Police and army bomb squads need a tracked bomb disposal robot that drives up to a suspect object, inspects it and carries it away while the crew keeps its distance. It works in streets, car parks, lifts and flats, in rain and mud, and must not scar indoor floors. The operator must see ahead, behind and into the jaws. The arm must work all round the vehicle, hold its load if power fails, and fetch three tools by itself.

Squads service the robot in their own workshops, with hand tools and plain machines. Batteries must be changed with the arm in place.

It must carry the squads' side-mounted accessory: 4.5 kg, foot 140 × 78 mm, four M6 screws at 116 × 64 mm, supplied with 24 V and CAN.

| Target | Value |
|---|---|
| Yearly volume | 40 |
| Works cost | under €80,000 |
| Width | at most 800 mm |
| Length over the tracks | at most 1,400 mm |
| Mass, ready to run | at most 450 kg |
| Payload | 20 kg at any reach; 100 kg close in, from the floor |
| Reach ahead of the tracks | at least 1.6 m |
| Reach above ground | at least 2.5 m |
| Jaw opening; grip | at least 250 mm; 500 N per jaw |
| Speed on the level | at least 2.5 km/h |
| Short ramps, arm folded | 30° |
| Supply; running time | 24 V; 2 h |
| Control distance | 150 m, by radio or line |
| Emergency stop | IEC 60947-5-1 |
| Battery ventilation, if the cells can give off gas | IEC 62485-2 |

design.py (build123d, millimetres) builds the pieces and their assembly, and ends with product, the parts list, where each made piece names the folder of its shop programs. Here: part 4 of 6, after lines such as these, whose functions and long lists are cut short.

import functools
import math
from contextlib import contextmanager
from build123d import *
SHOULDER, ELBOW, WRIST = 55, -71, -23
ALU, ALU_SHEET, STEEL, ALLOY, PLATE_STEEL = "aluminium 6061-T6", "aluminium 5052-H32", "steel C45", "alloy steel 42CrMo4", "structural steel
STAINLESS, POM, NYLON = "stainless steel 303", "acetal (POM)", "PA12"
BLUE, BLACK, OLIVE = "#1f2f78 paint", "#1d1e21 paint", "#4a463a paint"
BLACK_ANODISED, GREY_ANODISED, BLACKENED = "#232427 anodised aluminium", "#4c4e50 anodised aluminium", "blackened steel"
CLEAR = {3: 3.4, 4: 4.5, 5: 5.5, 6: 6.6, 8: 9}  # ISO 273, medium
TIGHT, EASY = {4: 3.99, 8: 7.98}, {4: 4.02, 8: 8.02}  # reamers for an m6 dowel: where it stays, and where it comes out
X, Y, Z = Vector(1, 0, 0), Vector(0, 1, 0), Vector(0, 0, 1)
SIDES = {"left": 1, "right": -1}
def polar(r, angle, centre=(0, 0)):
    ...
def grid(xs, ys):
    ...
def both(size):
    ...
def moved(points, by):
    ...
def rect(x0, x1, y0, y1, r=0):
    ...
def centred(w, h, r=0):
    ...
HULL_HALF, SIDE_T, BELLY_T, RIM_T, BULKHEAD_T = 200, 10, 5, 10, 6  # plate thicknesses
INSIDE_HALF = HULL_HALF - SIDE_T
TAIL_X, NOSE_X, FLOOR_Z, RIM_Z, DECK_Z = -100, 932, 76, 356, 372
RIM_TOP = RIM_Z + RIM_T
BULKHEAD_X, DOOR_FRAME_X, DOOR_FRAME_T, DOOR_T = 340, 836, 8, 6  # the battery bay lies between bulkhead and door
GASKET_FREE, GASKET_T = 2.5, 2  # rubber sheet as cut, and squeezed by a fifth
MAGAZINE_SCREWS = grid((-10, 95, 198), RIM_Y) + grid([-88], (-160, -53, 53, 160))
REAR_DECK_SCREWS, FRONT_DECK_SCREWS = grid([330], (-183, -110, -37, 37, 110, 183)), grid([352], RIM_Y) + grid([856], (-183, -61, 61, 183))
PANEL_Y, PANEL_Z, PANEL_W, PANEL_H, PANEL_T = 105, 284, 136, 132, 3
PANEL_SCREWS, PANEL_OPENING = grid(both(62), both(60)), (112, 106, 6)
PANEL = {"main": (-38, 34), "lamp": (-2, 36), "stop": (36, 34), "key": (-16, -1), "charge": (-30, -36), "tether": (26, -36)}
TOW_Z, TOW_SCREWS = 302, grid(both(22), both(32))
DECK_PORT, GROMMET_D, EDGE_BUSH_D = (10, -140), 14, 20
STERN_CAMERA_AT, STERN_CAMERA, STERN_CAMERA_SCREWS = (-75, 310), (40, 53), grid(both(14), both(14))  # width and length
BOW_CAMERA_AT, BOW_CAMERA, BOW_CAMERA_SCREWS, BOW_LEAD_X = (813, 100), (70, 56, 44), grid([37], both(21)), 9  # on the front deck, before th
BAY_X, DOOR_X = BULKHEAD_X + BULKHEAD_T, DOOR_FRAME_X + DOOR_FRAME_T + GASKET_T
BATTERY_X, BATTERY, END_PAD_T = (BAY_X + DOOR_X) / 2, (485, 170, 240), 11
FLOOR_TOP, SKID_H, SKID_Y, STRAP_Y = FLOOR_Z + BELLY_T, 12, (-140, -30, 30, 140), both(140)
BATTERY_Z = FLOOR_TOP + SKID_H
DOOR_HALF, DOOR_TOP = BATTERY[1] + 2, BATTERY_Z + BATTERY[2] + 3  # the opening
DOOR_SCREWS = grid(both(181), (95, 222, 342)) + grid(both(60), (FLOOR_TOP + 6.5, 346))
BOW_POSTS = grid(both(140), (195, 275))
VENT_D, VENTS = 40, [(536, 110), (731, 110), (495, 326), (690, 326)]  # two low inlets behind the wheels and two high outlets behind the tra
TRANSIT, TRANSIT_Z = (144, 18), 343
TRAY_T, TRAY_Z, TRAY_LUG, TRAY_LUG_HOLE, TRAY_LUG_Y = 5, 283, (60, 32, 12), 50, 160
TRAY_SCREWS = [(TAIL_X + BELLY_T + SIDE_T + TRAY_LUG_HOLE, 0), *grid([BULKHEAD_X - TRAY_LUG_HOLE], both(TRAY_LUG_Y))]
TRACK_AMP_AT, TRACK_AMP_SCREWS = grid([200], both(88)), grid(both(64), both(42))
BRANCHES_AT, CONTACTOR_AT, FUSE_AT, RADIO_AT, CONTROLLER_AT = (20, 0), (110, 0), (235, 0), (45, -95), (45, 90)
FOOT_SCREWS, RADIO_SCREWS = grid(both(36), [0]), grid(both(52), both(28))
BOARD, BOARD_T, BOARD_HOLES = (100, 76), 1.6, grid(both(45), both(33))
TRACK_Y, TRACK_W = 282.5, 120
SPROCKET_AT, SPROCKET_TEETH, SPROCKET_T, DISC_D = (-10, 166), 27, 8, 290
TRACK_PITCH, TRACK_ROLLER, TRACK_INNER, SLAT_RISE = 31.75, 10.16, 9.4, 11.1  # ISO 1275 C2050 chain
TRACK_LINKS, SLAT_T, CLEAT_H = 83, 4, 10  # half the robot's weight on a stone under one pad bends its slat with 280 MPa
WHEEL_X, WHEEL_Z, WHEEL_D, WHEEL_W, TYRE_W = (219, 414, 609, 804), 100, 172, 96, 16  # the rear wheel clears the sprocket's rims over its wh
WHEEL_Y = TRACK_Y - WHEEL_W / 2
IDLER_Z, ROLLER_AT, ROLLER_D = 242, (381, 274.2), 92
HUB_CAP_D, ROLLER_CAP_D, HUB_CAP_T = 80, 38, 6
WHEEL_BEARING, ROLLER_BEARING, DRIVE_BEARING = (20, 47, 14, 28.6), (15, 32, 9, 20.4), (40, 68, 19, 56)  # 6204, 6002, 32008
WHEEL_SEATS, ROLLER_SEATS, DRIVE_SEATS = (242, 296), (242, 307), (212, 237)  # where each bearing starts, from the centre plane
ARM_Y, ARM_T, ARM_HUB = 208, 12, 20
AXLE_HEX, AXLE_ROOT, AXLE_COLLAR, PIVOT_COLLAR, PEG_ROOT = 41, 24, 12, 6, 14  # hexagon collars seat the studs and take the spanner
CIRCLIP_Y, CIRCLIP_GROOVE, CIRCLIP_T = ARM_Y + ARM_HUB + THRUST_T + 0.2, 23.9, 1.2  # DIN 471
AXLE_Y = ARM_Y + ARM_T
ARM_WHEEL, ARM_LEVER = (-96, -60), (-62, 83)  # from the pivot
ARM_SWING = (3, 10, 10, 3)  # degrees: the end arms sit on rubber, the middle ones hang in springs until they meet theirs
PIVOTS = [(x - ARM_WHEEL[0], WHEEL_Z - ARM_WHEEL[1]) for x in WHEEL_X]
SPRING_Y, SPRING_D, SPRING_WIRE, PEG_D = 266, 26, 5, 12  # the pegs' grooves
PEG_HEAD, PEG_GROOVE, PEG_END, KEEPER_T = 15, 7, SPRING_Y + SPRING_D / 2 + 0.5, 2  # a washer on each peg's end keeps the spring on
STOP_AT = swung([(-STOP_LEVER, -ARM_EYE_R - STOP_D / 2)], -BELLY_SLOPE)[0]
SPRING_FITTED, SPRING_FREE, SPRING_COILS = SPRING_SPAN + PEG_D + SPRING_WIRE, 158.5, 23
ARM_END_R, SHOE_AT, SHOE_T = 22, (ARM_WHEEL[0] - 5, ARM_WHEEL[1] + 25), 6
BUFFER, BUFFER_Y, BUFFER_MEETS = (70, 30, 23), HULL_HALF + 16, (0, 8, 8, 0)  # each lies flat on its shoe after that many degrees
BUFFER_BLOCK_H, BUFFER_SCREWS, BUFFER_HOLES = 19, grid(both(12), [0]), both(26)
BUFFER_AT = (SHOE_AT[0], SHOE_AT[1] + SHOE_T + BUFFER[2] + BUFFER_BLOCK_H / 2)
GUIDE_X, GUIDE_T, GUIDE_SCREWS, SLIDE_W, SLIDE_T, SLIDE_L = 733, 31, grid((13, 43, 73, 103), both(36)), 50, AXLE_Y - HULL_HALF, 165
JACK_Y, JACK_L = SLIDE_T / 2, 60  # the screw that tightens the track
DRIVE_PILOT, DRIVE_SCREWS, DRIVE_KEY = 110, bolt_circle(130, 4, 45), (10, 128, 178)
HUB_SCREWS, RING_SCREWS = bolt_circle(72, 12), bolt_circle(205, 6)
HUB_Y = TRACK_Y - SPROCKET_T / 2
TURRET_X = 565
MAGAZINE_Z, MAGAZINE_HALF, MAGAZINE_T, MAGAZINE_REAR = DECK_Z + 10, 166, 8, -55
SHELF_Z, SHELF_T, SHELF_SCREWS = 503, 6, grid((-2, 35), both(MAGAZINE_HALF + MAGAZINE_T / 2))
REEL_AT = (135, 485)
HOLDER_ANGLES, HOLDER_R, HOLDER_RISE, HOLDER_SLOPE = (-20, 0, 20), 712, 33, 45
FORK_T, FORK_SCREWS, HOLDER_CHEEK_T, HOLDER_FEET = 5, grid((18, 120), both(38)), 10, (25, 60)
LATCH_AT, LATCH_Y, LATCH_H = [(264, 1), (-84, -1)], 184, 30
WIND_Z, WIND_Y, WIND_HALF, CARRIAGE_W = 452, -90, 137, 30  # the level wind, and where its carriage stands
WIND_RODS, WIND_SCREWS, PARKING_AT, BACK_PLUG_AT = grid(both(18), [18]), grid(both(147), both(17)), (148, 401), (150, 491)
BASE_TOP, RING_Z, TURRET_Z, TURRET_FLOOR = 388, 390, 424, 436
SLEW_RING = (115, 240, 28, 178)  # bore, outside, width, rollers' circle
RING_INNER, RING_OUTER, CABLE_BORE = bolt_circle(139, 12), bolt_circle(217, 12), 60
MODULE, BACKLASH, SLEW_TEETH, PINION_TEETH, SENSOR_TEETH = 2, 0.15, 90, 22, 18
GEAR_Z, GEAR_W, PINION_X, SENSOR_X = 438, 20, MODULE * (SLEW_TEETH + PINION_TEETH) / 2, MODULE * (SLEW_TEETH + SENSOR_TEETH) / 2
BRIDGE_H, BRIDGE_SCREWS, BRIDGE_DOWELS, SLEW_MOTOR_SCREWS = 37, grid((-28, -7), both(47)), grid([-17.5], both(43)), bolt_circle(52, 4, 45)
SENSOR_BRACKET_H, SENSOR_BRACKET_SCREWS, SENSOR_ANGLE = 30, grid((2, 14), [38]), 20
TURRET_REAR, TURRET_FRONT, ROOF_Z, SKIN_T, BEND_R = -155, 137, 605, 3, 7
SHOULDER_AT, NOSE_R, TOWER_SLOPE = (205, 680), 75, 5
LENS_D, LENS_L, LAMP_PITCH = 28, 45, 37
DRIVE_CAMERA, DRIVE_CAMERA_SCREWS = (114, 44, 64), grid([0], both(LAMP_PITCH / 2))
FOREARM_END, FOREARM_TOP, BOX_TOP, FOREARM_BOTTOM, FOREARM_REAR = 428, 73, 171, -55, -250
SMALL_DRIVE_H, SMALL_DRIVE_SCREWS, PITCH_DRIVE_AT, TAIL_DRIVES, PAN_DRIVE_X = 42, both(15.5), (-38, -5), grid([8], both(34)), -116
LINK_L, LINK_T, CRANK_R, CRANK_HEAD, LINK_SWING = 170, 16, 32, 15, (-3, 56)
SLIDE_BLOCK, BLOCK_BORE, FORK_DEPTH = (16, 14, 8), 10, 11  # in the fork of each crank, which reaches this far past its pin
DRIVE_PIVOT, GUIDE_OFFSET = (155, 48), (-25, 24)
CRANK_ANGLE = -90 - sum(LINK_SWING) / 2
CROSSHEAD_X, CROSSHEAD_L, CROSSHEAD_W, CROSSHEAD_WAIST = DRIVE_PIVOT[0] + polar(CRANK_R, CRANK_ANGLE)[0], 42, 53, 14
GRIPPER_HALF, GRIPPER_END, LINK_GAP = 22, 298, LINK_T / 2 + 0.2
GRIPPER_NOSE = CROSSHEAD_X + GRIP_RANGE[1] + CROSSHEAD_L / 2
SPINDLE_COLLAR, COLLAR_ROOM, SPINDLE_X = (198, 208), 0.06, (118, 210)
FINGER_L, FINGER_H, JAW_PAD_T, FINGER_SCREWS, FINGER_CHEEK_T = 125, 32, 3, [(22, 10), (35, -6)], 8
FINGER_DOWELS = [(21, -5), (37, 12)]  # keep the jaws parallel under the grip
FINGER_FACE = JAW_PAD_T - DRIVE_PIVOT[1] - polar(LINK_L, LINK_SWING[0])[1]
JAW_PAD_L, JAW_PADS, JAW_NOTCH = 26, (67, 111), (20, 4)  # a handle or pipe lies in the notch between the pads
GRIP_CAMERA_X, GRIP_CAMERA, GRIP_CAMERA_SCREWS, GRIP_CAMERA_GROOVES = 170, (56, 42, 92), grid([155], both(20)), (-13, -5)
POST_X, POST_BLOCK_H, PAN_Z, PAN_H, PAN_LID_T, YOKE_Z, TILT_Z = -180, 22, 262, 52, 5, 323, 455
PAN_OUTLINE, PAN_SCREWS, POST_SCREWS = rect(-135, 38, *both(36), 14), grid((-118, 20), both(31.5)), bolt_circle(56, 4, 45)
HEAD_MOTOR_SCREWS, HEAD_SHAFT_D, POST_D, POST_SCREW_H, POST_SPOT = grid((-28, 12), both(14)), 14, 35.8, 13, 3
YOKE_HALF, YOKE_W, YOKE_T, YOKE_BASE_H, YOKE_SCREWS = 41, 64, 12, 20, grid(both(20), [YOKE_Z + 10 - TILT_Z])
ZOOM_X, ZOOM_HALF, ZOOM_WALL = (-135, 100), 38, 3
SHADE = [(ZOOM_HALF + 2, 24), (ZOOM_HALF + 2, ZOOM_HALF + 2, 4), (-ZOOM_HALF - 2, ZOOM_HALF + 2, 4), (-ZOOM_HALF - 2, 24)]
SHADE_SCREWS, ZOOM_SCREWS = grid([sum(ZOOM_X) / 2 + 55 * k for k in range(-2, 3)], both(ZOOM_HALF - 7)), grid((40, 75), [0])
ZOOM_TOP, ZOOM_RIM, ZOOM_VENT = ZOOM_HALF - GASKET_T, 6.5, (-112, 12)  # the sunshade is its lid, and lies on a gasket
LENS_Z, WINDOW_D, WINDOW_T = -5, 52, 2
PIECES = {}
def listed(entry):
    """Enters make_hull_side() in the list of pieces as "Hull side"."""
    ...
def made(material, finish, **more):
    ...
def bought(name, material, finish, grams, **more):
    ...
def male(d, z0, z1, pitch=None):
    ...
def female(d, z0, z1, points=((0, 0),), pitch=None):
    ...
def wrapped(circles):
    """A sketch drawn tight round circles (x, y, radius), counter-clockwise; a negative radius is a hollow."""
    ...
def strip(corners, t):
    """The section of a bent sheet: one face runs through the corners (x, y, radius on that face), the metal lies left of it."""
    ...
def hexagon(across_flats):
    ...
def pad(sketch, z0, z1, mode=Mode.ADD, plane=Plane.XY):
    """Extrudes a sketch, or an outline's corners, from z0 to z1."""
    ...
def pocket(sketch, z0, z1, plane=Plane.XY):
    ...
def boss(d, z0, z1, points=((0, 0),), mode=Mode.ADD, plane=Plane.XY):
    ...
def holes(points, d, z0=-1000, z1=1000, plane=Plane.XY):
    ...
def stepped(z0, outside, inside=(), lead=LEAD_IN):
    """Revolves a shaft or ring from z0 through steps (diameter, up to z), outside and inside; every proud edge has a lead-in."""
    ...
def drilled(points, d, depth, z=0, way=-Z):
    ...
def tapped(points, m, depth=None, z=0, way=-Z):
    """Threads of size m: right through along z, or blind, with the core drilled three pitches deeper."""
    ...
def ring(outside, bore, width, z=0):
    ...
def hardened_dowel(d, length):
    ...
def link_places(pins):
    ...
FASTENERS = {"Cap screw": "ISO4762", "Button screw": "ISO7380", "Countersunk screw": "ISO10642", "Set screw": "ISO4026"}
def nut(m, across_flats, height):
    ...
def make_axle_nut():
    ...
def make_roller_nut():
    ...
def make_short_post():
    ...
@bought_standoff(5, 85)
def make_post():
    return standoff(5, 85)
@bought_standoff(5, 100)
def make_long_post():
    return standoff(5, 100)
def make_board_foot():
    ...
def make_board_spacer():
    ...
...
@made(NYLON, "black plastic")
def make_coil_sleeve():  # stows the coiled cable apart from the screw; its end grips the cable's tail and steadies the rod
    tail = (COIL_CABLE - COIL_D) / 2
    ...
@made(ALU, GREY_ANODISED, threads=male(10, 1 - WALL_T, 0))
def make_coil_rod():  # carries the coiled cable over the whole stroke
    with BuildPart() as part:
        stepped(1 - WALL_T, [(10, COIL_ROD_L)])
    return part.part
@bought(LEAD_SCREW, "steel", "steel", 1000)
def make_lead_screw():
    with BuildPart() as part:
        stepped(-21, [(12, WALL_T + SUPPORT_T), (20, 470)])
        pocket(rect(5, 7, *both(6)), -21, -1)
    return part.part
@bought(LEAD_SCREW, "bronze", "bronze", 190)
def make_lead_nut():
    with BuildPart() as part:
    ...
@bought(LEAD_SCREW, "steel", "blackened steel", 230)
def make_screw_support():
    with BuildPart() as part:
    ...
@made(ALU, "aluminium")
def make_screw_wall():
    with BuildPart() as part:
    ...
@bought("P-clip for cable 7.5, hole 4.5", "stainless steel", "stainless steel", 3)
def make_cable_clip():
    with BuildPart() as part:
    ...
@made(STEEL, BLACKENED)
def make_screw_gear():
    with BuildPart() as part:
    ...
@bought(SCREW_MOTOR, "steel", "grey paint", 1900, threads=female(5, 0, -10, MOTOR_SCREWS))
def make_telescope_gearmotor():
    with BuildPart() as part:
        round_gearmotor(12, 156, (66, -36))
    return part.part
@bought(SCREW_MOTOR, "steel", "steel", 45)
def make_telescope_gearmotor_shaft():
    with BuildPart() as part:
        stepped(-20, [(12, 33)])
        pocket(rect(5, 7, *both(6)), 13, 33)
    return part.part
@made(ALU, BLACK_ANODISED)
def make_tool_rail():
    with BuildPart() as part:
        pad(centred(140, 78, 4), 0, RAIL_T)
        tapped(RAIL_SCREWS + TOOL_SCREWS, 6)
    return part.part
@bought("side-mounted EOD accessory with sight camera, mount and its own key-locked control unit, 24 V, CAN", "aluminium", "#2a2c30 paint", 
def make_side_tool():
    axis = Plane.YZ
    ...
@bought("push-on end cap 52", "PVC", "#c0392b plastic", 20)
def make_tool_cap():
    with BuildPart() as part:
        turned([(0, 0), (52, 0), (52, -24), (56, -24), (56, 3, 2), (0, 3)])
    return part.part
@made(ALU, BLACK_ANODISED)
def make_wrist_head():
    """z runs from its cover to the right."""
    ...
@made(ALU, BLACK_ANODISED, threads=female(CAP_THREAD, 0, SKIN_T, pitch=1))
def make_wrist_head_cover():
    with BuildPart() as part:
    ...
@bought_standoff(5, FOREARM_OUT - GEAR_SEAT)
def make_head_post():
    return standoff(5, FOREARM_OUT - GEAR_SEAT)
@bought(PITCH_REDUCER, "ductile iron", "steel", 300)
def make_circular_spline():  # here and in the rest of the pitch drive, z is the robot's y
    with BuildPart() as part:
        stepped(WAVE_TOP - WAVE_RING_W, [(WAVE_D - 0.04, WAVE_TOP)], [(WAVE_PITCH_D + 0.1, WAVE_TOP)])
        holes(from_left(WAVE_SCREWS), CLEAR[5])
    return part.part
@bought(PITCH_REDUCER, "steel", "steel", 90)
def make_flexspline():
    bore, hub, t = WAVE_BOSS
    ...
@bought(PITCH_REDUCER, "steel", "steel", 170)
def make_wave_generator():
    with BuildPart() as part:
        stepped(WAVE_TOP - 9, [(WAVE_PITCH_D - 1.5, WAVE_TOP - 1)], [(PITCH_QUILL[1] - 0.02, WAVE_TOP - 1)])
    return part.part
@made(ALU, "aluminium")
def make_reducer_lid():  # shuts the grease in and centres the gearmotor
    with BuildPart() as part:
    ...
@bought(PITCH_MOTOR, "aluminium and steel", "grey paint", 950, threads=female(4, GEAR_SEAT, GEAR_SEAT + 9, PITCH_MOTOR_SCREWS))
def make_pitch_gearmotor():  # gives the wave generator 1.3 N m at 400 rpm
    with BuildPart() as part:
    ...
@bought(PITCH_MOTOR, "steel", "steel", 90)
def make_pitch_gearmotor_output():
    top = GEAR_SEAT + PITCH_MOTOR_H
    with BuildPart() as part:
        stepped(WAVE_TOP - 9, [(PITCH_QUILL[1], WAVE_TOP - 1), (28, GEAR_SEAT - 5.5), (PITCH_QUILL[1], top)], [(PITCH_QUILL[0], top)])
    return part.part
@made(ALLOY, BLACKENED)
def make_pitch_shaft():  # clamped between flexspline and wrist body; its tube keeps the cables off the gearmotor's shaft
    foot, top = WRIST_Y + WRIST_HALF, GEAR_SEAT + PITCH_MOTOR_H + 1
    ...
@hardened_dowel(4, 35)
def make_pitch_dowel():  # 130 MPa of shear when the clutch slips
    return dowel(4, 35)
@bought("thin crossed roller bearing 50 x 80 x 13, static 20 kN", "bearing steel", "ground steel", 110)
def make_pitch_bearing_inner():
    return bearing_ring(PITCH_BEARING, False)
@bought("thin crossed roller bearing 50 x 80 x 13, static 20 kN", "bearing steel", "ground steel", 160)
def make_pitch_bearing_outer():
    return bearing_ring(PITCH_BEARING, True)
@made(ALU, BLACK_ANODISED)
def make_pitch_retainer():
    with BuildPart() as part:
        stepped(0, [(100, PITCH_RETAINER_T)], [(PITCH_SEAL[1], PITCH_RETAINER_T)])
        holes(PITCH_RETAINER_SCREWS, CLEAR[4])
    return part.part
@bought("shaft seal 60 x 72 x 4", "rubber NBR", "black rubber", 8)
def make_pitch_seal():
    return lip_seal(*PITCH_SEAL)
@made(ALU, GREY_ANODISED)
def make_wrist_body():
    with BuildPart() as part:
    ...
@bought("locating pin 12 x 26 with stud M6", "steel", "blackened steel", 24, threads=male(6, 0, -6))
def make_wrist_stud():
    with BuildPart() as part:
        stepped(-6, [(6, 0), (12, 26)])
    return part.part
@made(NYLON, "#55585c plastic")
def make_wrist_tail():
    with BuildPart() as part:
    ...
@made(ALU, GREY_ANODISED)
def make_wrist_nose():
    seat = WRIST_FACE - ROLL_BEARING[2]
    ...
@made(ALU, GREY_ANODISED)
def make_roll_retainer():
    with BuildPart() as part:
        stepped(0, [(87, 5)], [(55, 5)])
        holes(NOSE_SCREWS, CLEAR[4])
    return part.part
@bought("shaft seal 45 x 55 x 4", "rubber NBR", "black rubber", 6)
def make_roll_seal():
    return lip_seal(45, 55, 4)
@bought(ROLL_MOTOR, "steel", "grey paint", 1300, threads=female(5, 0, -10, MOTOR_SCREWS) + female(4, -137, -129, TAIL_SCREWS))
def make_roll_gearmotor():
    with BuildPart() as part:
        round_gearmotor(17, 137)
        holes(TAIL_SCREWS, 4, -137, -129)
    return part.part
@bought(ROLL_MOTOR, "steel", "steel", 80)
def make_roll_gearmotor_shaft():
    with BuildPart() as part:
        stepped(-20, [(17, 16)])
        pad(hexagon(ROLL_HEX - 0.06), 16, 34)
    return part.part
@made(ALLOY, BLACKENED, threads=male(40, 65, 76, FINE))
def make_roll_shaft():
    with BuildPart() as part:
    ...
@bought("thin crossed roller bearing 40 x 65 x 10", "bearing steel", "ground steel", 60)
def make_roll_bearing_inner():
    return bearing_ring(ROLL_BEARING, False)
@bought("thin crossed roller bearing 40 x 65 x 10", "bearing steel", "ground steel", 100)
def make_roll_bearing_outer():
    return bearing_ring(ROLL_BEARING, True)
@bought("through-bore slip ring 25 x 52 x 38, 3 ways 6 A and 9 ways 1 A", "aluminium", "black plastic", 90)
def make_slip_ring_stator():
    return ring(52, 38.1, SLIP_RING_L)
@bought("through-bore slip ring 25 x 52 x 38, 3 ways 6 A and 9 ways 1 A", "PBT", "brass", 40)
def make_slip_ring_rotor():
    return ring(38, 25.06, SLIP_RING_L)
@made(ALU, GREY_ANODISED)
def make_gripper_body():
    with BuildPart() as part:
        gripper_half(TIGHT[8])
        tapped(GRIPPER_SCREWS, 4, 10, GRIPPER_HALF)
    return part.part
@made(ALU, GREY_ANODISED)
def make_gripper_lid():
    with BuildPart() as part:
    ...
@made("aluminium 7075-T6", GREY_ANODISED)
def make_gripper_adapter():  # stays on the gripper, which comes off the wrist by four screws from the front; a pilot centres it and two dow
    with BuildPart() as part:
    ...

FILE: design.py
SPINDLE = "flat brushless motor 24 V 100 W, 10000 rpm, with Hall sensors, planetary gearbox 111 to 1 for 8 N m, needle thrust bearings for 9 kN and greased Tr10 x 2 lead screw"


@bought(SPINDLE, "steel", "grey paint", 470)
def make_gripper_motor():
    with BuildPart() as part:
        stepped(GRIPPER_NOSE + 1, [(35.8, SPINDLE_X[1]), (32, 265), (33, 290)])  # thrust bearings 17 long, three gear stages 55, motor 25
        pad(rect(*both(24.9), SPINDLE_COLLAR[0] + 0.02, SPINDLE_COLLAR[1] - 0.02, 4.6), *both(18), plane=Plane.XZ)
        holes([(0, 0)], 10.1, 0, SPINDLE_X[1])
        holes([(15, -15)], 4.5)  # its lead passes the collar
    return part.part


@bought(SPINDLE, "steel", "steel", 50, threads=male(10, SPINDLE_X[0], round(GRIPPER_NOSE), 2))
def make_gripper_screw():
    with BuildPart() as part:
        stepped(SPINDLE_X[0], [(10, SPINDLE_X[1])])
    return part.part


@made("phosphor bronze", "bronze", threads=[{"male": False, "d": 10, "pitch": 2, "from": [-CROSSHEAD_L / 2, 0, 0], "to": [CROSSHEAD_L / 2, 0, 0]}])
def make_crosshead():  # at the rated grip a block presses its prong with 40 MPa, and bends it with 110
    end, wall, tip, root = CROSSHEAD_L / 2, SLIDE_BLOCK[0] / 2 + 0.03, CROSSHEAD_W / 2, CROSSHEAD_WAIST / 2
    half = [(end, tip, 1), (wall, tip, 1), (wall, root, 2.8), (-wall, root, 2.8), (-wall, tip, 1), (-end, tip, 1)]
    with BuildPart() as part:
        pad(half + [(-x, -y, r) for x, y, r in half], *both(LINK_T / 2 + 0.1))
        holes([(0, 0)], 10, plane=Plane.YZ)  # Tr10 x 2
    return part.part


def slide_block(stock=0):
    length, width, t = SLIDE_BLOCK
    with BuildPart() as part:
        pad(centred(length + 2 * stock, width, 1), *both(t / 2))
        holes([(0, 0)], BLOCK_BORE - 2 * stock)
    return part.part


@made("tool steel O1", "ground steel")
def make_slide_block():  # hardened and ground; it slides in grease
    return slide_block()


@bought("steel-backed PTFE composite bush 8 x 10 x 8, ISO 3547", "steel", "bronze", 1.7)
def make_block_bush():  # 60 MPa at the rated grip, of 140
    return ring(BLOCK_BORE + 0.04, 8.05, SLIDE_BLOCK[2], -SLIDE_BLOCK[2] / 2)


@hardened_dowel(8, LINK_T)
def make_crank_pin():
    return dowel(8, LINK_T)


@made(ALLOY, BLACKENED)
def make_drive_link():  # of tempered plate; the rated grip bends its fork with 380 MPa, of 750
    head = polar(CRANK_R, CRANK_ANGLE)
    neck = [polar(8.9, CRANK_ANGLE + a, polar(CRANK_R - 9, CRANK_ANGLE)) for a in both(90)]
    with BuildPart() as part:
        pad(wrapped([(LINK_L, 0, 10), (0, 0, 12), (*neck[0], -5), (*head, CRANK_HEAD / 2), (*neck[1], -5), (10, -19, -7)]), *both(LINK_T / 2))
        pocket(rect(*both(CRANK_R), -2 * CRANK_R, head[1] + FORK_DEPTH), *both(SLIDE_BLOCK[2] / 2 + 0.1))
        holes([head], TIGHT[8])
        holes([(0, 0), (LINK_L, 0)], 12)
    return part.part


@made("aluminium 7075-T6", GREY_ANODISED)
def make_guide_link():
    with BuildPart() as part:
        pad(wrapped([(0, 0, 9.5), (25, -26, -20), (LINK_L - 25, -26, -20), (LINK_L, 0, 9.5), (LINK_L - 25, 26, -20), (25, 26, -20)]), *both(LINK_T / 2))
        holes([(0, 0), (LINK_L, 0)], 12)
    return part.part


@bought("oiled bronze plain bearing 8 E7 x 12 x 16", "sintered bronze", "bronze", 7)
def make_link_bush():
    return ring(12.04, 8.05, LINK_T, -LINK_T / 2)


@hardened_dowel(8, 40)
def make_long_dowel():
    return dowel(8, 40)


@hardened_dowel(4, 30)
def make_finger_dowel():
    return dowel(4, 30)


@made(STEEL, BLACKENED)
def make_finger():
    with BuildPart() as part:
        pad([(13, -12, 3), (50, FINGER_FACE, 3), (FINGER_L, FINGER_FACE, 1), (FINGER_L, FINGER_FACE + 9, 3), (68, FINGER_FACE + 16, 12), (40, 20, 5), (13, 20, 3)], *both(FINGER_H / 2))
        for s in both(1):
            pocket(rect(0, 46, *both(50)), s * LINK_GAP, s * FINGER_H)
        holes([(sum(JAW_PADS) / 2, FINGER_FACE + JAW_NOTCH[1] - JAW_NOTCH[0] / 2)], JAW_NOTCH[0])
        tapped(FINGER_SCREWS, 5)
        holes(FINGER_DOWELS, TIGHT[4])
    return part.part


@made("aluminium 7075-T6", GREY_ANODISED)
def make_finger_cheek():
    with BuildPart() as part:
        pad(wrapped([(0, 0, 11), (39, -14, 6), (37, 12, 8), (*GUIDE_OFFSET, 10)]), 0, FINGER_CHEEK_T)
        holes([(0, 0), GUIDE_OFFSET], TIGHT[8])
        holes(FINGER_SCREWS, CLEAR[5])
        holes(FINGER_DOWELS, EASY[4])
    return part.part


@made("rubber NBR", "black rubber")
def make_jaw_pad():
    with BuildPart() as part:
        pad(centred(JAW_PAD_L, FINGER_H, 2), 0, JAW_PAD_T)
    return part.part


@made(ALU, "#3c3e41 anodised aluminium")
def make_gripper_camera_housing():
    width, height, length = GRIP_CAMERA
    with BuildPart() as part:
        pad([(-width / 2, -height / 2, 2), (width / 2, -height / 2, 2), (width / 2, height / 2, 4), (-width / 2, height / 2, 4)], *both(length / 2))
        holes([(0, 0)], LENS_D + 0.2, length / 2 - LENS_L, length)
        drilled([(0, 0)], 20, length - 9, length / 2)
        holes([(y, x - GRIP_CAMERA_X) for x, y in GRIP_CAMERA_SCREWS], CLEAR[4], plane=Plane.XZ)
        holes([(0, 137 - GRIP_CAMERA_X)], 7, 0, height, Plane.XZ)
        for side, y in grid(both(width / 2), GRIP_CAMERA_GROOVES):
            pocket(rect(y - 2.5, y + 2.5, -40, 20, 2), side - 1.5, side + 1.5, Plane.YZ)
    return part.part


# ---------------------------------------------------------------- overview camera

@made(ALU, BLACK)
def make_post_block():
    with BuildPart() as part:
        pad(centred(86, 60, 6), 0, POST_BLOCK_H)
        holes([(0, 0)], POST_D + 0.2)
        for plane in (Plane.YZ, Plane.XZ):
            holes([(0, POST_SCREW_H)], 8, -50, 0, plane)  # M8
    return part.part


@bought("thumb screw M8 x 30 with red knob", "steel", "#d8452a plastic", 22, threads=male(8, 0, -30))
def make_post_screw():
    with BuildPart() as part:
        stepped(-30, [(8, 0), (18, 14)])
    return part.part


@made(ALU, BLACK_ANODISED)
def make_camera_post():
    with BuildPart() as part:
        stepped(BOX_TOP + 2, [(POST_D, BOX_TOP + POST_BLOCK_H), (48, PAN_Z - 8), (66, PAN_Z)], [(22, PAN_Z)])
        holes(POST_SCREWS, 4, PAN_Z - 8, PAN_Z)  # M4
        for out in (-X, Y):
            drilled([tuple(out * POST_D / 2 + Z * (BOX_TOP + POST_SCREW_H))], 8.2, POST_SPOT, way=-out)  # the thumb screws seat here
    return part.part


@made(ALU, BLACK_ANODISED)
def make_pan_housing():
    with BuildPart() as part:
        pad(PAN_OUTLINE, 0, PAN_H)
        pocket(rect(-129, 32, *both(27), 11), 5, PAN_H)
        holes([(0, 0)], 22)
        holes(POST_SCREWS, CLEAR[4])
        tapped(PAN_SCREWS, 4, 8.5, PAN_H)
        tapped(grid([PAN_DRIVE_X], SMALL_DRIVE_SCREWS), 3)
    return part.part


@made(ALU, BLACK_ANODISED)
def make_pan_lid():
    with BuildPart() as part:
        pad(PAN_OUTLINE, 0, PAN_LID_T)
        holes(PAN_SCREWS + HEAD_MOTOR_SCREWS, CLEAR[4])
        holes([(0, 0)], HEAD_SHAFT_D + 1)
    return part.part


PAN_MOTOR = "sealed worm gear motor 24 V 15 W, 10 rpm, 3.5 N m, with encoder, hollow shaft 14 x 7 in two ball bearings"
TILT_MOTOR = "sealed worm gear motor 24 V 15 W, 10 rpm, 3.5 N m, with encoder, shaft 14 in two ball bearings"


def head_gearmotor():
    with BuildPart() as part:
        pad(rect(-38, 20, *both(20), 4), -34, 0)
        boss(31, -95, -38, [(0, -17)], plane=Plane.YZ)
        holes([(0, 0)], HEAD_SHAFT_D + 0.04, -28, 0)
        holes([(0, 0)], 8)
        holes(HEAD_MOTOR_SCREWS, 4, -8, 0)
    return part.part


def head_shaft(bore):
    with BuildPart() as part:
        stepped(-28, [(HEAD_SHAFT_D - 0.02, 22)], [(bore, 22)] if bore else ())
        pocket(rect(HEAD_SHAFT_D / 2 - 1, HEAD_SHAFT_D, *both(5)), 7, 22)
    return part.part


@bought(PAN_MOTOR, "zinc and steel", "zinc steel", 380, threads=female(4, 0, -8, HEAD_MOTOR_SCREWS))
def make_pan_gearmotor():
    return head_gearmotor()


@bought(PAN_MOTOR, "steel", "steel", 45)
def make_pan_gearmotor_shaft():
    return head_shaft(7)


@bought(TILT_MOTOR, "zinc and steel", "zinc steel", 380, threads=female(4, 0, -8, HEAD_MOTOR_SCREWS))
def make_tilt_gearmotor():
    return head_gearmotor()


@bought(TILT_MOTOR, "steel", "steel", 60)
def make_tilt_gearmotor_shaft():
    return head_shaft(0)


@made(ALU, BLACK_ANODISED)
def make_yoke_base():
    with BuildPart() as part:
        pad(centred(YOKE_W, 2 * YOKE_HALF), 0, YOKE_BASE_H)
        holes([(0, 0)], HEAD_SHAFT_D)
        holes([(0, 7)], 5, 0, 18, Plane.YZ)  # M5
        holes([(0, 7)], 6.5, 18, YOKE_W, Plane.YZ)
        for s in both(1):
            tapped([(x, s * YOKE_HALF, YOKE_BASE_H / 2) for x, _ in YOKE_SCREWS], 5, 10, way=Y * -s)
    return part.part


def yoke_arm():
    half = YOKE_W / 2
    pad([(-half, YOKE_Z - TILT_Z, 2), (half, YOKE_Z - TILT_Z, 2), (half, 22, 22), (-half, 22, 22)], 0, YOKE_T)
    holes(YOKE_SCREWS, CLEAR[5])


@made(ALU, BLACK_ANODISED)
def make_yoke_drive_arm():
    with BuildPart() as part:
        yoke_arm()
        holes([(0, 0)], HEAD_SHAFT_D)
        holes([(0, YOKE_T / 2)], 5, -30, 0, Plane.XZ)  # M5
    return part.part


@made(ALU, BLACK_ANODISED)
def make_yoke_idle_arm():
    with BuildPart() as part:
        yoke_arm()
        holes([(0, 0)], 20)
    return part.part


def zoom_rim(z0, z1, boss_foot):
    """Opens the top, and leaves a boss for each screw."""
    pocket(rect(ZOOM_X[0] + ZOOM_RIM, ZOOM_X[1] - ZOOM_RIM, *both(ZOOM_HALF - ZOOM_RIM)), z0, z1)
    boss(9.8, boss_foot, z1, SHADE_SCREWS)


@made(NYLON, "#26272a plastic")
def make_zoom_housing():
    inner, ceiling, front, lens = ZOOM_HALF - ZOOM_WALL, ZOOM_TOP - 5, ZOOM_X[1], [(0, LENS_Z)]
    with BuildPart() as part:
        pad([(-ZOOM_HALF, -ZOOM_HALF, 12), (ZOOM_HALF, -ZOOM_HALF, 12), (ZOOM_HALF, ZOOM_TOP), (-ZOOM_HALF, ZOOM_TOP)], *ZOOM_X, plane=Plane.YZ)
        pocket([(-inner, -inner, 9), (inner, -inner, 9), (inner, ceiling), (-inner, ceiling)], ZOOM_X[0] + ZOOM_WALL, front - ZOOM_WALL, Plane.YZ)
        zoom_rim(ceiling, ZOOM_TOP, ZOOM_TOP - 14)
        holes(SHADE_SCREWS, 5, ZOOM_TOP - 10, ZOOM_TOP)
        boss(19.7, ZOOM_HALF, YOKE_HALF + YOKE_T, plane=Plane.XZ)  # trunnion
        holes([(0, 0)], HEAD_SHAFT_D + 1, -ZOOM_HALF, 0, Plane.XZ)
        holes(HEAD_MOTOR_SCREWS, CLEAR[4], -ZOOM_HALF, 0, Plane.XZ)
        boss(WINDOW_D + 6, front, front + 3, lens, plane=Plane.YZ)  # bezel
        holes(lens, WINDOW_D + 0.6, front, front + 3, Plane.YZ)
        holes(lens, 44, 0, front, Plane.YZ)  # the lens looks out here
        holes([(0, -24)], GROMMET_D, ZOOM_X[0], 0, Plane.YZ)
        holes(ZOOM_SCREWS, CLEAR[4], -ZOOM_HALF, 0)
        holes([ZOOM_VENT], CLEAR[6], -ZOOM_HALF, 0)
    return part.part


@made("rubber EPDM", "black rubber")
def make_zoom_gasket():
    with BuildPart() as part:
        pad(rect(*ZOOM_X, *both(ZOOM_HALF - 1.5)), 0, GASKET_FREE)
        zoom_rim(0, GASKET_FREE, 0)
        holes(SHADE_SCREWS, CLEAR[4])
    return part.part


@bought(f"coated glass window {WINDOW_D} x {WINDOW_T}", "glass", "clear", 11)
def make_zoom_window():  # bedded in polyurethane sealant
    with BuildPart() as part:
        boss(WINDOW_D, 0, WINDOW_T)
    return part.part


@bought("screw-in membrane vent M6 with O-ring, IP67", "PA6", "black plastic", 1, threads=male(6, 0, -10))
def make_membrane_vent():  # lets damp out
    with BuildPart() as part:
        boss(6, -10, 0)
        pad(hexagon(10), 0, 4)
    return part.part


@listed({"bought": "ISO4032 M6", "finish": "stainless steel"})
def make_membrane_nut():
    return nut(6, 10, 5.2)


@listed({"bought": "INSERT M4x8"})
def make_insert():
    return ring(5, 4, 8, -8)


@bought("colour zoom camera block 24 V 4 W, 50 x 60 x 72, composite video, zoom and focus by RS-485", "aluminium and glass", "#10141c plastic", 240, threads=female(4, 0, 8, ZOOM_SCREWS))
def make_zoom_camera():
    with BuildPart() as part:
        pad(rect(24, 86, *both(25), 3), 0, 60)
        boss(46, 86, ZOOM_X[1] - ZOOM_WALL - 0.3, [(0, 30)], plane=Plane.YZ)
        holes(ZOOM_SCREWS, 4, 0, 8)
    return part.part


@made(ALU_SHEET, BLACK)
def make_sunshade():
    with BuildPart() as part:
        pad(strip(SHADE, 2), ZOOM_X[0], ZOOM_X[1] + 14)
        holes([(y, x) for x, y in SHADE_SCREWS], CLEAR[4], plane=Plane.XZ)
    return part.part

# ---------------------------------------------------------------- putting it together

class Bench:
    """Keeps the place and the body of every copy, the joins, and the order of assembly."""

    def __init__(self):
        self.places, self.bodies, self.joins, self.order = {}, {"hull": []}, [], []
        self.joints, self.couples, self.loops, self.stops, self.springs, self.bends, self.drives = [], [], [], [], [], [], []
        self.frame, self.body = Location(), "hull"

    def point(self, *at):
        return [round(v, 4) for v in (self.frame * Pos(*at)).position]

    def way(self, way):
        return [round(v, 6) for v in (self.frame * Pos(way)).position - self.frame.position]

    @contextmanager
    def on(self, body, frame=None):
        """What follows belongs to that body and is placed in that frame."""
        before = self.body, self.frame
        self.body, self.frame = body, self.frame if frame is None else frame
        yield
        self.body, self.frame = before

    @contextmanager
    def group(self, name, way, travel):
        """What follows is built aside and then brought in as one."""
        before, self.order = self.order, []
        yield
        before.append({"group": name, "steps": self.order})
        self.order = before
        self.step(["@" + name], way, travel)

    def copy(self, piece, place, body=None, **joins):
        """A copy at a place; weld=, press=, glue= name the copy or copies that it is joined to."""
        title = piece if isinstance(piece, str) else piece.title
        self.places.setdefault(title, []).append(self.frame * place)
        name = f"{title}-{len(self.places[title])}"
        self.bodies.setdefault(body or self.body, []).append(name)
        for how, others in joins.items():
            self.joins += [[name, other, how] for other in ([others] if isinstance(others, str) else others)]
        return name

    def step(self, names, way=None, travel=0):
        """way: where they come from, a list of moves from their place outward, or how they are formed in place."""
        if isinstance(way, Vector):
            how = {"from": self.way(way), "travel": travel}
        elif isinstance(way, list):
            how = {"path": [self.way(move) for move in way]}
        else:
            how = {"in_place": way} if way else {}
        self.order.append({"put": list(names), **how})
        return names

    def put(self, piece, place, way=None, travel=0, body=None, **joins):
        return self.step([self.copy(piece, place, body, **joins)], way, travel)[0]

    def put_all(self, piece, place, points, way, travel, **joins):
        return self.step([self.copy(piece, place * Pos(*p), **joins) for p in points], way, travel)

    def screws(self, m, length, place, points=((0, 0),), z=0, kind="Cap screw", body=None, sunk=0, finish="stainless steel"):
        """Screws whose heads bear on level z of that place."""
        title = f"{kind} M{m}x{length}"
        PIECES[title] = {"bought": f"{FASTENERS[kind]} M{m}x{length}", "finish": finish}
        return self.step([self.copy(title, place * Pos(x, y, z), body) for x, y in points], Plane(place).z_dir, length + sunk + 2)

    def buttons(self, m, length, place, points, z=0):
        return self.screws(m, length, place, points, z, "Button screw")

    def pair(self, first, second, place, bodies, way, travel):
        """The two parts of a bought unit, each on its body."""
        return self.step([self.copy(piece, place, body) for piece, body in zip((first, second), bodies)], way, travel)

    def press(self, a, b):
        self.joins.append([a, b, "press"])

    def joint(self, name, on, at, axis, moves=None, kind="hinge", **more):
        self.joints.append({"name": name, "type": kind, "on": on, "moves": moves or name, "at": self.point(*at), "axis": self.way(axis), **more})

    def couple(self, follows, drive, between, **more):
        self.couples.append({"follows": follows, "drive": drive, "between": between, **more})

    def drive(self, joint, by, rated, peak, speed, **more):
        self.drives.append({"joint": joint, "by": by, "rated": rated, "peak": peak, "speed": speed, "brake": True, **more})


def facing(way, x=0, y=0, z=0):
    """A place whose z points that way. Its x is the robot's x, or the robot's y if it faces forward and -y if it faces back."""
    return Plane((x, y, z), x_dir=Y * way.X if abs(way.X) > 0.99 else X, z_dir=way).location


def upright(y, x=0, z=0):
    """The place of a plate that is drawn as seen from the right; its thickness runs from y to the right."""
    return facing(-Y, x, y, z)


def up(z):
    return Pos(0, 0, z)


def over(z):
    """Turned over, with its underside on level z."""
    return Pos(0, 0, z) * Rot(180, 0, 0)


def weld_hull(b):
    stern = b.put(make_stern_plate, upright(0))
    floor = b.put(make_floor_plate, up(FLOOR_Z), X, 60, weld=stern)  # all TIG
    walls = [b.put(make_bulkhead, facing(X, BULKHEAD_X), Z, 300, weld=stern), b.put(make_door_frame, facing(X, DOOR_FRAME_X), Z, 300, weld=floor)]
    b.put_all(make_battery_skid, up(FLOOR_TOP), grid([0], SKID_Y), Z, 300, weld=floor)
    for y in STRAP_Y:
        b.put(make_battery_strap, upright(y), Z, 60, weld=walls)
    sides = [b.put(make_hull_side, upright(y), way, 60, weld=[stern, floor, *walls]) for y, way in ((HULL_HALF, Y), (-INSIDE_HALF, -Y))]
    doubler = b.put(make_tow_doubler, facing(X, TAIL_X + BELLY_T), X, 30, weld=stern)
    for at, turn, wall in zip(TRAY_SCREWS, (0, 180, 180), (doubler, walls[0], walls[0])):
        b.put(make_tray_lug, Pos(*at, TRAY_Z - TRAY_T) * Rot(0, 0, turn) * Pos(-TRAY_LUG_HOLE, 0), Z, 100, weld=wall)
    b.put(make_hull_rim, up(RIM_Z), Z, 60, weld=[*sides, stern, doubler, *walls])


def fit_wheel(b, name, carrier, x, z, s, roller=False):
    """A wheel with its two bearings, on its axle."""
    out = Y * s
    wheel, inner, outer, sleeve, lock, cap, seats, width = (
        (make_return_roller, make_roller_bearing_inner, make_roller_bearing_outer, make_roller_spacer, make_roller_nut, make_roller_cap, ROLLER_SEATS, ROLLER_BEARING[2]) if roller else
        (make_road_wheel, make_wheel_bearing_inner, make_wheel_bearing_outer, make_wheel_spacer, make_axle_nut, make_wheel_cap, WHEEL_SEATS, WHEEL_BEARING[2]))
    axis = facing(out, x, 0, z)
    with b.on(carrier):
        with b.group(name, out, 130):
            hub, spring = b.put(wheel, axis * up(WHEEL_Y), body=name), make_roller_tolerance_ring if roller else make_wheel_tolerance_ring
            rings = [b.put(spring, axis * up(seat), way, 45, name, press=hub) for seat, way in zip(seats, (-out, out))]
            b.press(b.pair(inner, outer, axis * up(seats[0]), (carrier, name), -out, 30)[1], rings[0])
            b.put(sleeve, axis * up(seats[0] + width), out, 100)
            b.press(b.pair(inner, outer, axis * up(seats[1]), (carrier, name), out, 45)[1], rings[1])
            b.put(make_roller_seal if roller else make_wheel_seal, axis * up(WHEEL_Y), -out, 15, name, press=hub)
        b.put(lock, axis * up(seats[1] + width), out, 40)
    with b.on(name), b.group(name + " cap", out, 20):
        b.put(cap, axis * up(WHEEL_Y + WHEEL_W - HUB_CAP_T), press=hub)
        b.put(make_roller_cap_ring if roller else make_wheel_cap_ring, axis * up(WHEEL_Y + WHEEL_W - HUB_CAP_T / 2), out, 10)
        b.screws(6, HUB_CAP_T, axis, z=WHEEL_Y + WHEEL_W, kind="Set screw", finish=BLACKENED)
    b.joint(name, carrier, (x, s * TRACK_Y, z), Y)
    return hub


def fit_suspension(b, side, s):
    out, wheels = Y * s, {}
    for k, (x, z) in enumerate(PIVOTS):
        name, sprung = f"{side} swing arm {k + 1}", k in (1, 2)
        axis = facing(out, x, 0, z)
        b.put(make_anchor_pin if k < 2 else make_pivot_pin, axis * up(HULL_HALF), out, 150)
        b.put(make_axle_nut, axis * over(INSIDE_HALF), [out * -100, X * (30 if k else -30), Z * 250])
        b.put(make_thrust_washer, axis * up(HULL_HALF + PIVOT_COLLAR), out, 150)
        if sprung:
            stud = facing(out, x + STOP_AT[0], 0, z + STOP_AT[1])
            stop = b.put(make_rebound_stop, stud * up(HULL_HALF), out, 30)
            b.put(make_roller_nut, stud * over(INSIDE_HALF), -out, 20)
        with b.on(name), b.group(name, out, 150):
            arm = b.put(make_bell_crank if sprung else make_swing_arm, upright(s * (ARM_Y + ARM_T / 2) + ARM_T / 2, x, z))
            hub = b.put(make_arm_hub, axis * up(ARM_Y), out, 30, weld=arm)  # both MAG
            shoe = b.put(make_buffer_shoe, Pos(x + SHOE_AT[0], s * BUFFER_Y, z + SHOE_AT[1]), out, 30, weld=arm)
            b.put(make_arm_bush, axis * up(ARM_Y), out, 30, press=hub)
            b.put(make_wheel_axle, facing(out, WHEEL_X[k], s * AXLE_Y, WHEEL_Z), out, 30)
            if sprung:
                b.put(make_spring_peg, facing(out, x + ARM_LEVER[0], s * AXLE_Y, z + ARM_LEVER[1]), out, 30)
        b.put(make_thrust_washer, axis * up(ARM_Y + ARM_HUB), out, 150)
        b.put(make_pivot_circlip, axis * up(CIRCLIP_Y), out, 150)
        b.joint(name, "hull", (x, s * (ARM_Y + ARM_HUB / 2), z), Y, range=[0, ARM_SWING[k]])  # from the rebound stop or the taut track to the squeezed buffer
        if sprung:
            b.stops.append({"joint": name, "at": 0, "between": [arm, stop]})
        meeting = Pos(x, 0, z) * Rot(0, BUFFER_MEETS[k], 0) * Pos(BUFFER_AT[0], 0, BUFFER_AT[1])
        with b.on("hull", meeting):
            block = facing(out, 0, s * HULL_HALF)
            with b.group(name + " buffer", out, 150):
                b.put(make_buffer_block, block)
                b.bends.append([b.put(make_rubber_buffer, Pos(0, s * BUFFER_Y, -BUFFER_BLOCK_H / 2 - BUFFER[2]), -Z, 35), shoe])
                b.screws(6, 25, up(BUFFER_BLOCK_H / 2), grid(BUFFER_HOLES, [s * BUFFER_Y]))
            b.screws(6, 35, block, BUFFER_SCREWS, 26)
    idler_x = track_layout()[1]
    b.put(make_tensioner_slide, facing(out, idler_x, s * HULL_HALF, IDLER_Z), out, 150)
    b.put(make_wheel_axle, facing(out, idler_x, s * AXLE_Y, IDLER_Z), out, 30)
    guide = facing(out, GUIDE_X, s * HULL_HALF, IDLER_Z)
    with b.group(side + " tensioner", out, 150):
        b.put(make_tensioner_guide, guide)
        with b.group(side + " jack screw", -X, JACK_L):
            b.put(make_jack_screw, facing(-X, idler_x - SLIDE_L - JACK_L, s * (HULL_HALF + JACK_Y), IDLER_Z))
            b.put(make_jack_nut, facing(-X, GUIDE_X, s * (HULL_HALF + JACK_Y), IDLER_Z), X, JACK_L)
    b.buttons(6, 40, guide, GUIDE_SCREWS, GUIDE_T)
    axis = facing(out, ROLLER_AT[0], 0, ROLLER_AT[1])
    b.put(make_roller_axle, axis * up(HULL_HALF), out, 30)
    b.put(make_roller_nut, axis * over(INSIDE_HALF), -out, 20)
    for k in (1, 2):
        anchor = Vector(PIVOTS[k - 1][0], s * SPRING_Y, PIVOTS[k - 1][1])
        way = (Vector(PIVOTS[k][0] + ARM_LEVER[0], s * SPRING_Y, PIVOTS[k][1] + ARM_LEVER[1]) - anchor).normalized()
        start = anchor - way * (PEG_D + SPRING_WIRE) / 2
        spring = b.put(make_suspension_spring, Plane(start, Y.cross(way), way).location, out, 80)
        b.springs.append({"copy": spring, "from": ["hull", b.point(start)], "to": [f"{side} swing arm {k + 1}", b.point(start + way * SPRING_FITTED)]})
        for body, (x, z) in (("hull", PIVOTS[k - 1]), (f"{side} swing arm {k + 1}", *moved([ARM_LEVER], PIVOTS[k]))):
            b.put(make_keeper_washer, facing(out, x, s * PEG_END, z), out, 20, body)
            b.screws(6, 10, facing(out, x, s * (PEG_END + KEEPER_T), z), body=body)
    for k, x in enumerate(WHEEL_X):
        wheels[f"{side} wheel {k + 1}"] = fit_wheel(b, f"{side} wheel {k + 1}", f"{side} swing arm {k + 1}", x, WHEEL_Z, s)
    wheels[side + " idler"] = fit_wheel(b, side + " idler", "hull", idler_x, IDLER_Z, s)
    wheels[side + " roller"] = fit_wheel(b, side + " roller", "hull", *ROLLER_AT, s, roller=True)
    return wheels


def fit_track_drive(b, side, s):
    out, track = Y * s, side + " track"
    axis = facing(out, SPROCKET_AT[0], 0, SPROCKET_AT[1])
    motor = b.pair(make_track_gearmotor, make_track_gearmotor_output, axis * up(INSIDE_HALF), ("hull", track), [out * -24, X * 14, Z * 320], 0)
    with b.group(track + " bearings", out, 220):
        housing = b.put(make_drive_housing, axis * up(HULL_HALF))
        b.press(b.pair(make_drive_bearing_cone, make_drive_bearing_cup, axis * up(DRIVE_SEATS[1]), (track, "hull"), out, 40)[1], housing)
        b.put(make_drive_seal, axis * over(DRIVE_SEATS[1] + DRIVE_BEARING[2] + 10), out, 15, press=housing)
        shaft = b.put(make_drive_shaft, axis, out, 160, track)
        b.press(b.pair(make_drive_bearing_cone, make_drive_bearing_cup, axis * over(DRIVE_SEATS[0] + DRIVE_BEARING[2]), (track, "hull"), -out, 120)[1], housing)
        b.put(make_bearing_nut, axis * over(DRIVE_SEATS[0]), -out, 100, track)
        b.put(make_drive_key, axis, X, 20, track, press=shaft)
    b.screws(8, 40, axis, DRIVE_SCREWS, HULL_HALF + 18)
    with b.on(track):
        wheel = axis * Rot(0, 0, 180)
        with b.group(track + " sprocket", out, 120):
            sprocket = b.put(make_track_sprocket, wheel * up(HUB_Y))
            b.put(make_sprocket_ring, wheel * up(WHEEL_Y), -out, 20)
            b.screws(6, 20, wheel, RING_SCREWS, HUB_Y + SPROCKET_T)
        b.put(make_sprocket_disc, wheel * up(HUB_Y + SPROCKET_T), out, 60)
        b.screws(6, 70, wheel, HUB_SCREWS, HUB_Y + SPROCKET_T + 52)
    b.joint(track, "hull", (SPROCKET_AT[0], s * DRIVE_SEATS[1], SPROCKET_AT[1]), Y)
    b.drive(track, motor, 120, 240, 340)  # 2.55 N m x 53 x 0.9; 340 degrees a second make 2.9 km/h, and both peaks pull 3,500 N
    return sprocket


def fit_track(b, side, s, sprocket, wheels):
    plane = upright(s * TRACK_Y)
    with b.group(side + " track as bought", "wound", 0):
        chain = b.put(make_track_chain, plane)
        for link in link_places(track_layout()[0]):
            place = plane * link * Pos(0, SLAT_RISE + SLAT_T) * Rot(-90, 0, 0)
            b.put(make_track_pad, place, Plane(place).z_dir, 15, glue=chain)
    for name, wheel in wheels.items():
        b.couple(name, side + " track", [wheel, sprocket], belt=chain)


def fit_supply(b):
    b.put(make_cable_transit, facing(X, BULKHEAD_X, 0, TRANSIT_Z), [X * -40, Z * 60], press="Bulkhead-1")
    panel = facing(-X, TAIL_X - GASKET_T, PANEL_Y, PANEL_Z)
    b.put(make_panel_gasket, panel * up(-GASKET_T), -X, 20)
    with b.group("rear panel", -X, 80):
        b.put(make_rear_panel, panel)
        for piece, at in zip((make_main_switch, make_power_lamp, make_stop_button, make_key_switch, make_charge_socket, make_panel_socket), PANEL.values()):
            b.put(piece, panel * Pos(*at, PANEL_T), -X, 60)
            b.put(make_panel_nut, panel * Pos(*at) * over(0), X, 60)
    b.buttons(4, 10, panel, PANEL_SCREWS, PANEL_T)
    stern = facing(-X, TAIL_X - GASKET_T, *STERN_CAMERA_AT)
    b.put(make_stern_camera_gasket, stern * up(-GASKET_T), -X, 20)
    with b.group("stern camera", -X, 80):
        housing = b.put(make_stern_camera_housing, stern)
        b.put(make_bullet_camera, stern * up(STERN_CAMERA[1]), -X, 55, glue=housing)
    b.screws(4, 60, stern, STERN_CAMERA_SCREWS, STERN_CAMERA[1])
    tow = facing(-X, TAIL_X, 0, TOW_Z)
    with b.group("tow hitch", -X, 40):
        bracket = b.put(make_tow_bracket, tow)
        b.put(make_short_dowel, facing(Y, TAIL_X - 18, -16, TOW_Z), Y, 40, press=bracket)
    b.screws(6, 20, tow, TOW_SCREWS, 6)
    with b.group("tray", Z, 120):  # it stays in the hull, and is wired through the open hatch
        b.put(make_electronics_tray, up(TRAY_Z - TRAY_T))
        for piece, at, screws in (*[(make_track_amplifier, at, TRACK_AMP_SCREWS) for at in TRACK_AMP_AT], (make_contactor, CONTACTOR_AT, FOOT_SCREWS),
                                  (make_main_fuse, FUSE_AT, FOOT_SCREWS), (make_branch_fuses, BRANCHES_AT, FOOT_SCREWS), (make_radio, RADIO_AT, RADIO_SCREWS)):
            b.put(piece, Pos(*at, TRAY_Z), Z, 70)
            b.screws(4, 8, Pos(*at, TRAY_Z), screws, 3)
        fit_stack(b, Pos(*CONTROLLER_AT, TRAY_Z), [make_controller_board])
    b.screws(6, 16, up(TRAY_Z), TRAY_SCREWS)
    b.put(make_deck_gasket, up(RIM_TOP), Z, 20)
    with b.group("rear deck", Z, 40):
        b.put(make_rear_deck, up(RIM_TOP + GASKET_T))
        b.put(make_reel_plug, Pos(*DECK_PORT, DECK_Z), Z, 30)
        b.put(make_panel_nut, Pos(DECK_PORT) * over(RIM_TOP + GASKET_T), -Z, 30)
    b.put(make_front_deck, up(RIM_TOP), Z, 20)  # metal on metal, as it carries the turret; its flange sealant is not drawn
    b.buttons(6, 16, up(DECK_Z), REAR_DECK_SCREWS + FRONT_DECK_SCREWS)
    bow = Pos(*BOW_CAMERA_AT, DECK_Z)
    with b.group("bow camera", Z, 40):
        housing = b.put(make_bow_camera_housing, bow)
        b.put(make_bullet_camera, bow * facing(X, BOW_CAMERA[0], 0, BOW_CAMERA[2] / 2), X, 55, glue=housing)
    b.screws(4, 60, bow, BOW_CAMERA_SCREWS, BOW_CAMERA[2])


def fit_vents(b, s):
    for x, z in VENTS:
        axis = facing(Y * s, x, 0, z)
        b.put(make_bay_vent, axis * Rot(0, 0, 90 * s) * up(HULL_HALF), Y * s, 30)
        b.put(make_vent_nut, axis * over(INSIDE_HALF), Y * -s, 20)


def fit_batteries(b):
    """They slide in and out at the bow, one at a time, with the arm in place; the slip ring's plugs are reached the same way."""
    for k, s in enumerate(SIDES.values(), 1):
        b.put(make_battery_chock, facing(Z * -s, BATTERY_X, s * INSIDE_HALF, BATTERY_Z + 140), [Y * -s * 40, X * 600], glue=f"Hull side-{k}")
    for k, y in enumerate(STRAP_Y, 1):
        b.put(make_strap_liner, Pos(BATTERY_X, y, DOOR_TOP), [Z * -20, X * 600], glue=f"Battery strap-{k}")
    b.put(make_battery_end_pad, facing(X, BAY_X, 0, BATTERY_Z + 95), X, 600, glue="Bulkhead-1")
    for s in both(1):
        b.put(make_battery, Pos(BATTERY_X, s * BATTERY[1] / 2, BATTERY_Z), X, 720)
    door = facing(X, DOOR_X)
    b.put(make_door_gasket, door * up(-GASKET_T), X, 220)
    with b.group("battery door", X, 220):
        leaf = b.put(make_battery_door, door)
        b.put(make_battery_end_pad, facing(-X, DOOR_X, 0, BATTERY_Z + 95), -X, 20, glue=leaf)
        b.put_all(make_short_post, door * up(DOOR_T), BOW_POSTS, X, 15)
    b.screws(5, 16, door, DOOR_SCREWS, DOOR_T)
    b.put(make_bow_plate, upright(0), X, 200)
    b.buttons(5, 12, facing(X, NOSE_X), BOW_POSTS)


def fit_magazine(b):
    lugs = [facing(X * way, x, y, MAGAZINE_Z) for x, way in LATCH_AT for y in (LATCH_Y, -LATCH_Y)]
    with b.group("magazine base", Z, 60):
        base = b.put(make_magazine_base, up(DECK_Z))
        for lug in lugs:
            b.put(make_latch_lug, lug, Z, 30, weld=base)  # all TIG
    b.screws(6, 25, up(MAGAZINE_Z), MAGAZINE_SCREWS)
    with b.group("drum housing", Z, 60):
        back = b.put(make_magazine_back, facing(X, MAGAZINE_REAR))
        sides = [b.put(make_magazine_side, upright(y), way, 30, weld=back) for y, way in ((MAGAZINE_HALF + MAGAZINE_T, Y), (-MAGAZINE_HALF, -Y))]
        b.put(make_drum_hood, upright(0), Z, 280, weld=sides)
        for lug, side, out in zip(lugs, 2 * sides, 2 * (Y, -Y)):
            b.put(make_latch_keeper, lug * Rot(0, -90, 0), out, 30, weld=side)
        b.put(make_cable_gland, facing(-X, MAGAZINE_REAR, *PARKING_AT), -X, 20)
        b.put(make_gland_nut, facing(X, MAGAZINE_REAR + SKIN_T, *PARKING_AT), X, 20)
        b.put(make_blanking_plug, facing(-X, MAGAZINE_REAR, *BACK_PLUG_AT), -X, 10, snap=back)
        rails = facing(X, MAGAZINE_REAR + SKIN_T, 0, WIND_Z)
        wind = b.step([b.copy(make_level_wind, rails), b.copy(make_level_wind_carriage, rails * Pos(WIND_Y, 0), "level wind")], [X * 20, Z * -120])
        b.buttons(5, 12, facing(-X, MAGAZINE_REAR, 0, WIND_Z), WIND_SCREWS)
        reel = b.pair(make_reel_axle, make_reel_drum, upright(0, *REEL_AT), ("hull", "reel"), -Z, 220)
        for s in both(1):
            b.buttons(8, 20, facing(Y * s, REEL_AT[0], s * (MAGAZINE_HALF + MAGAZINE_T), REEL_AT[1]), [(0, 0)])
    for lug in lugs:
        b.put(make_latch_plunger, lug * Pos(0, LATCH_H, 12), Plane(lug).z_dir, 25)
    travel = [end - WIND_Y for end in both(WIND_HALF - CARRIAGE_W / 2)]
    b.joint("reel", "hull", (REEL_AT[0], 0, REEL_AT[1]), Y)
    b.joint("level wind", "hull", (MAGAZINE_REAR + 21, WIND_Y, WIND_Z), Y, kind="slide", range=travel)
    b.stops += [{"joint": "level wind", "at": end, "between": wind} for end in travel]
    b.drive("reel", reel, 2, 3, 720, brake=False)  # it takes the fibre in at 3.2 km/h, with 28 N
    b.drive("level wind", wind, 60, 80, 20, brake=False)
    with b.group("tool holders", Z, 120):
        b.put(make_magazine_shelf, up(SHELF_Z))
        for angle in HOLDER_ANGLES:
            with b.on("hull", holder_place(angle) * up(SHELF_Z + SHELF_T + HOLDER_RISE)):
                for _, y in FORK_SCREWS[:2]:
                    b.put(make_holder_cheek, upright(y + HOLDER_CHEEK_T / 2), Z, 30)
                    b.screws(5, 16, over(-HOLDER_RISE - SHELF_T), grid(HOLDER_FEET, [-y]))
                slope = Rot(0, -HOLDER_SLOPE, 0)
                b.put(make_tool_fork, slope, Z, 30)
                b.screws(6, 16, slope, FORK_SCREWS, FORK_T, "Countersunk screw")
    b.screws(4, 16, up(SHELF_Z + SHELF_T), SHELF_SCREWS)


def build_chassis(b):
    weld_hull(b)
    for side, s in SIDES.items():
        fit_vents(b, s)
        wheels = fit_suspension(b, side, s)
        fit_track(b, side, s, fit_track_drive(b, side, s), wheels)
    fit_supply(b)


TURRET_FRAME = Pos(TURRET_X, 0, 0)
UPPER_FRAME = TURRET_FRAME * Pos(SHOULDER_AT[0], 0, SHOULDER_AT[1]) * Rot(0, -SHOULDER, 0)


def fit_drive_camera(b, place):
    housing = b.put(make_drive_camera_housing, place)
    for piece, x in ((make_spot_lamp, -LAMP_PITCH), (make_bullet_camera, 0), (make_spot_lamp, LAMP_PITCH)):
        b.put(piece, place * Pos(x, 0, DRIVE_CAMERA[2] / 2), Plane(place).z_dir, 55, glue=housing)


def fit_access_cap(b, face):
    b.put(make_cap_gasket, face, Plane(face).z_dir, 10)
    b.put(make_access_cap, face * up(0.85 * GASKET_T), Plane(face).z_dir, 15)


def fit_loop_plug(b, face, wall, nut_way):
    b.put(make_loop_plug, face, Plane(face).z_dir, 30)
    b.put(make_panel_nut, face * over(-wall), nut_way, 30)


def fit_stack(b, stack, boards):
    """Boards one above the other."""
    way, level = Plane(stack).z_dir, 0
    for board in boards:
        piece, height = (make_board_spacer, 20) if level else (make_board_foot, 10)
        b.put_all(piece, stack * up(level), BOARD_HOLES, way, 80)
        b.put(board, stack * up(level + height), way, 100)
        level += height + BOARD_T
    b.screws(3, 6, stack, BOARD_HOLES, level)


def fit_small_drive(b, place):
    b.put(make_small_drive, place, Plane(place).z_dir, 70)
    b.screws(3, 8, place, grid(SMALL_DRIVE_SCREWS, [0]), 3)


def sensor_place():
    return Rot(0, 0, SENSOR_ANGLE) * Pos(SENSOR_X, 0, TURRET_FLOOR)


def fit_slew_drive(b):
    floor = b.put(make_turret_floor, Pos())
    b.pair(make_slew_ring_inner, make_slew_ring_outer, up(RING_Z), ("hull", "turret"), -Z, 20)
    b.screws(8, 35, over(RING_Z + 8.6), RING_OUTER)
    gear = b.put(make_slew_gear, Pos(), Z, 40, "hull")
    b.screws(8, 30, up(GEAR_Z + GEAR_W - 22), RING_INNER, body="hull")
    meshed = Rot(0, 0, 180 / PINION_TEETH)
    bridge = Pos(-PINION_X, 0, TURRET_FLOOR)
    b.put_all(make_torque_dowel, bridge * up(-10), BRIDGE_DOWELS, Z, 40, press=floor)
    with b.group("slew drive", Z, 40):
        b.put(make_slew_bridge, bridge)
        motor = b.step([b.copy(make_slew_gearmotor, bridge * over(BRIDGE_H)), b.copy(make_slew_gearmotor_shaft, bridge * meshed * over(BRIDGE_H), "slew pinion")], Z, 50)
        b.screws(5, 16, bridge * over(BRIDGE_H - 7), SLEW_MOTOR_SCREWS)
        pinion = b.put(make_slew_pinion, bridge * meshed * up(1), -Z, 30, "slew pinion", press=motor[1])
    b.screws(6, 45, bridge, BRIDGE_SCREWS, BRIDGE_H - 3)
    bracket = sensor_place()
    with b.group("slew sensor", Z, 40):
        b.put(make_sensor_bracket, bracket)
        encoder = b.pair(make_slew_encoder, make_slew_encoder_shaft, bracket * up(SENSOR_BRACKET_H), ("turret", "sensor pinion"), Z, 30)
        follower = b.put(make_sensor_pinion, bracket * Rot(0, 0, 180 / SENSOR_TEETH) * up(9), -Z, 30, "sensor pinion", glue=encoder[1])
    b.joint("turret", "hull", (0, 0, RING_Z + SLEW_RING[2] / 2), Z, range=[-205, 205])
    for name, at, copy, teeth in (("slew pinion", (-PINION_X, 0), pinion, PINION_TEETH), ("sensor pinion", polar(SENSOR_X, SENSOR_ANGLE), follower, SENSOR_TEETH)):
        b.joint(name, "turret", (*at, TURRET_FLOOR + BRIDGE_H), Z)
        b.couple(name, "turret", [copy, gear], ratio=SLEW_TEETH / teeth)
    b.drive("turret", motor, 300, 390, 15)  # 0.48 N m x 288 x 90 / 22 x 0.65 gives 370; the clutch slips at the peak
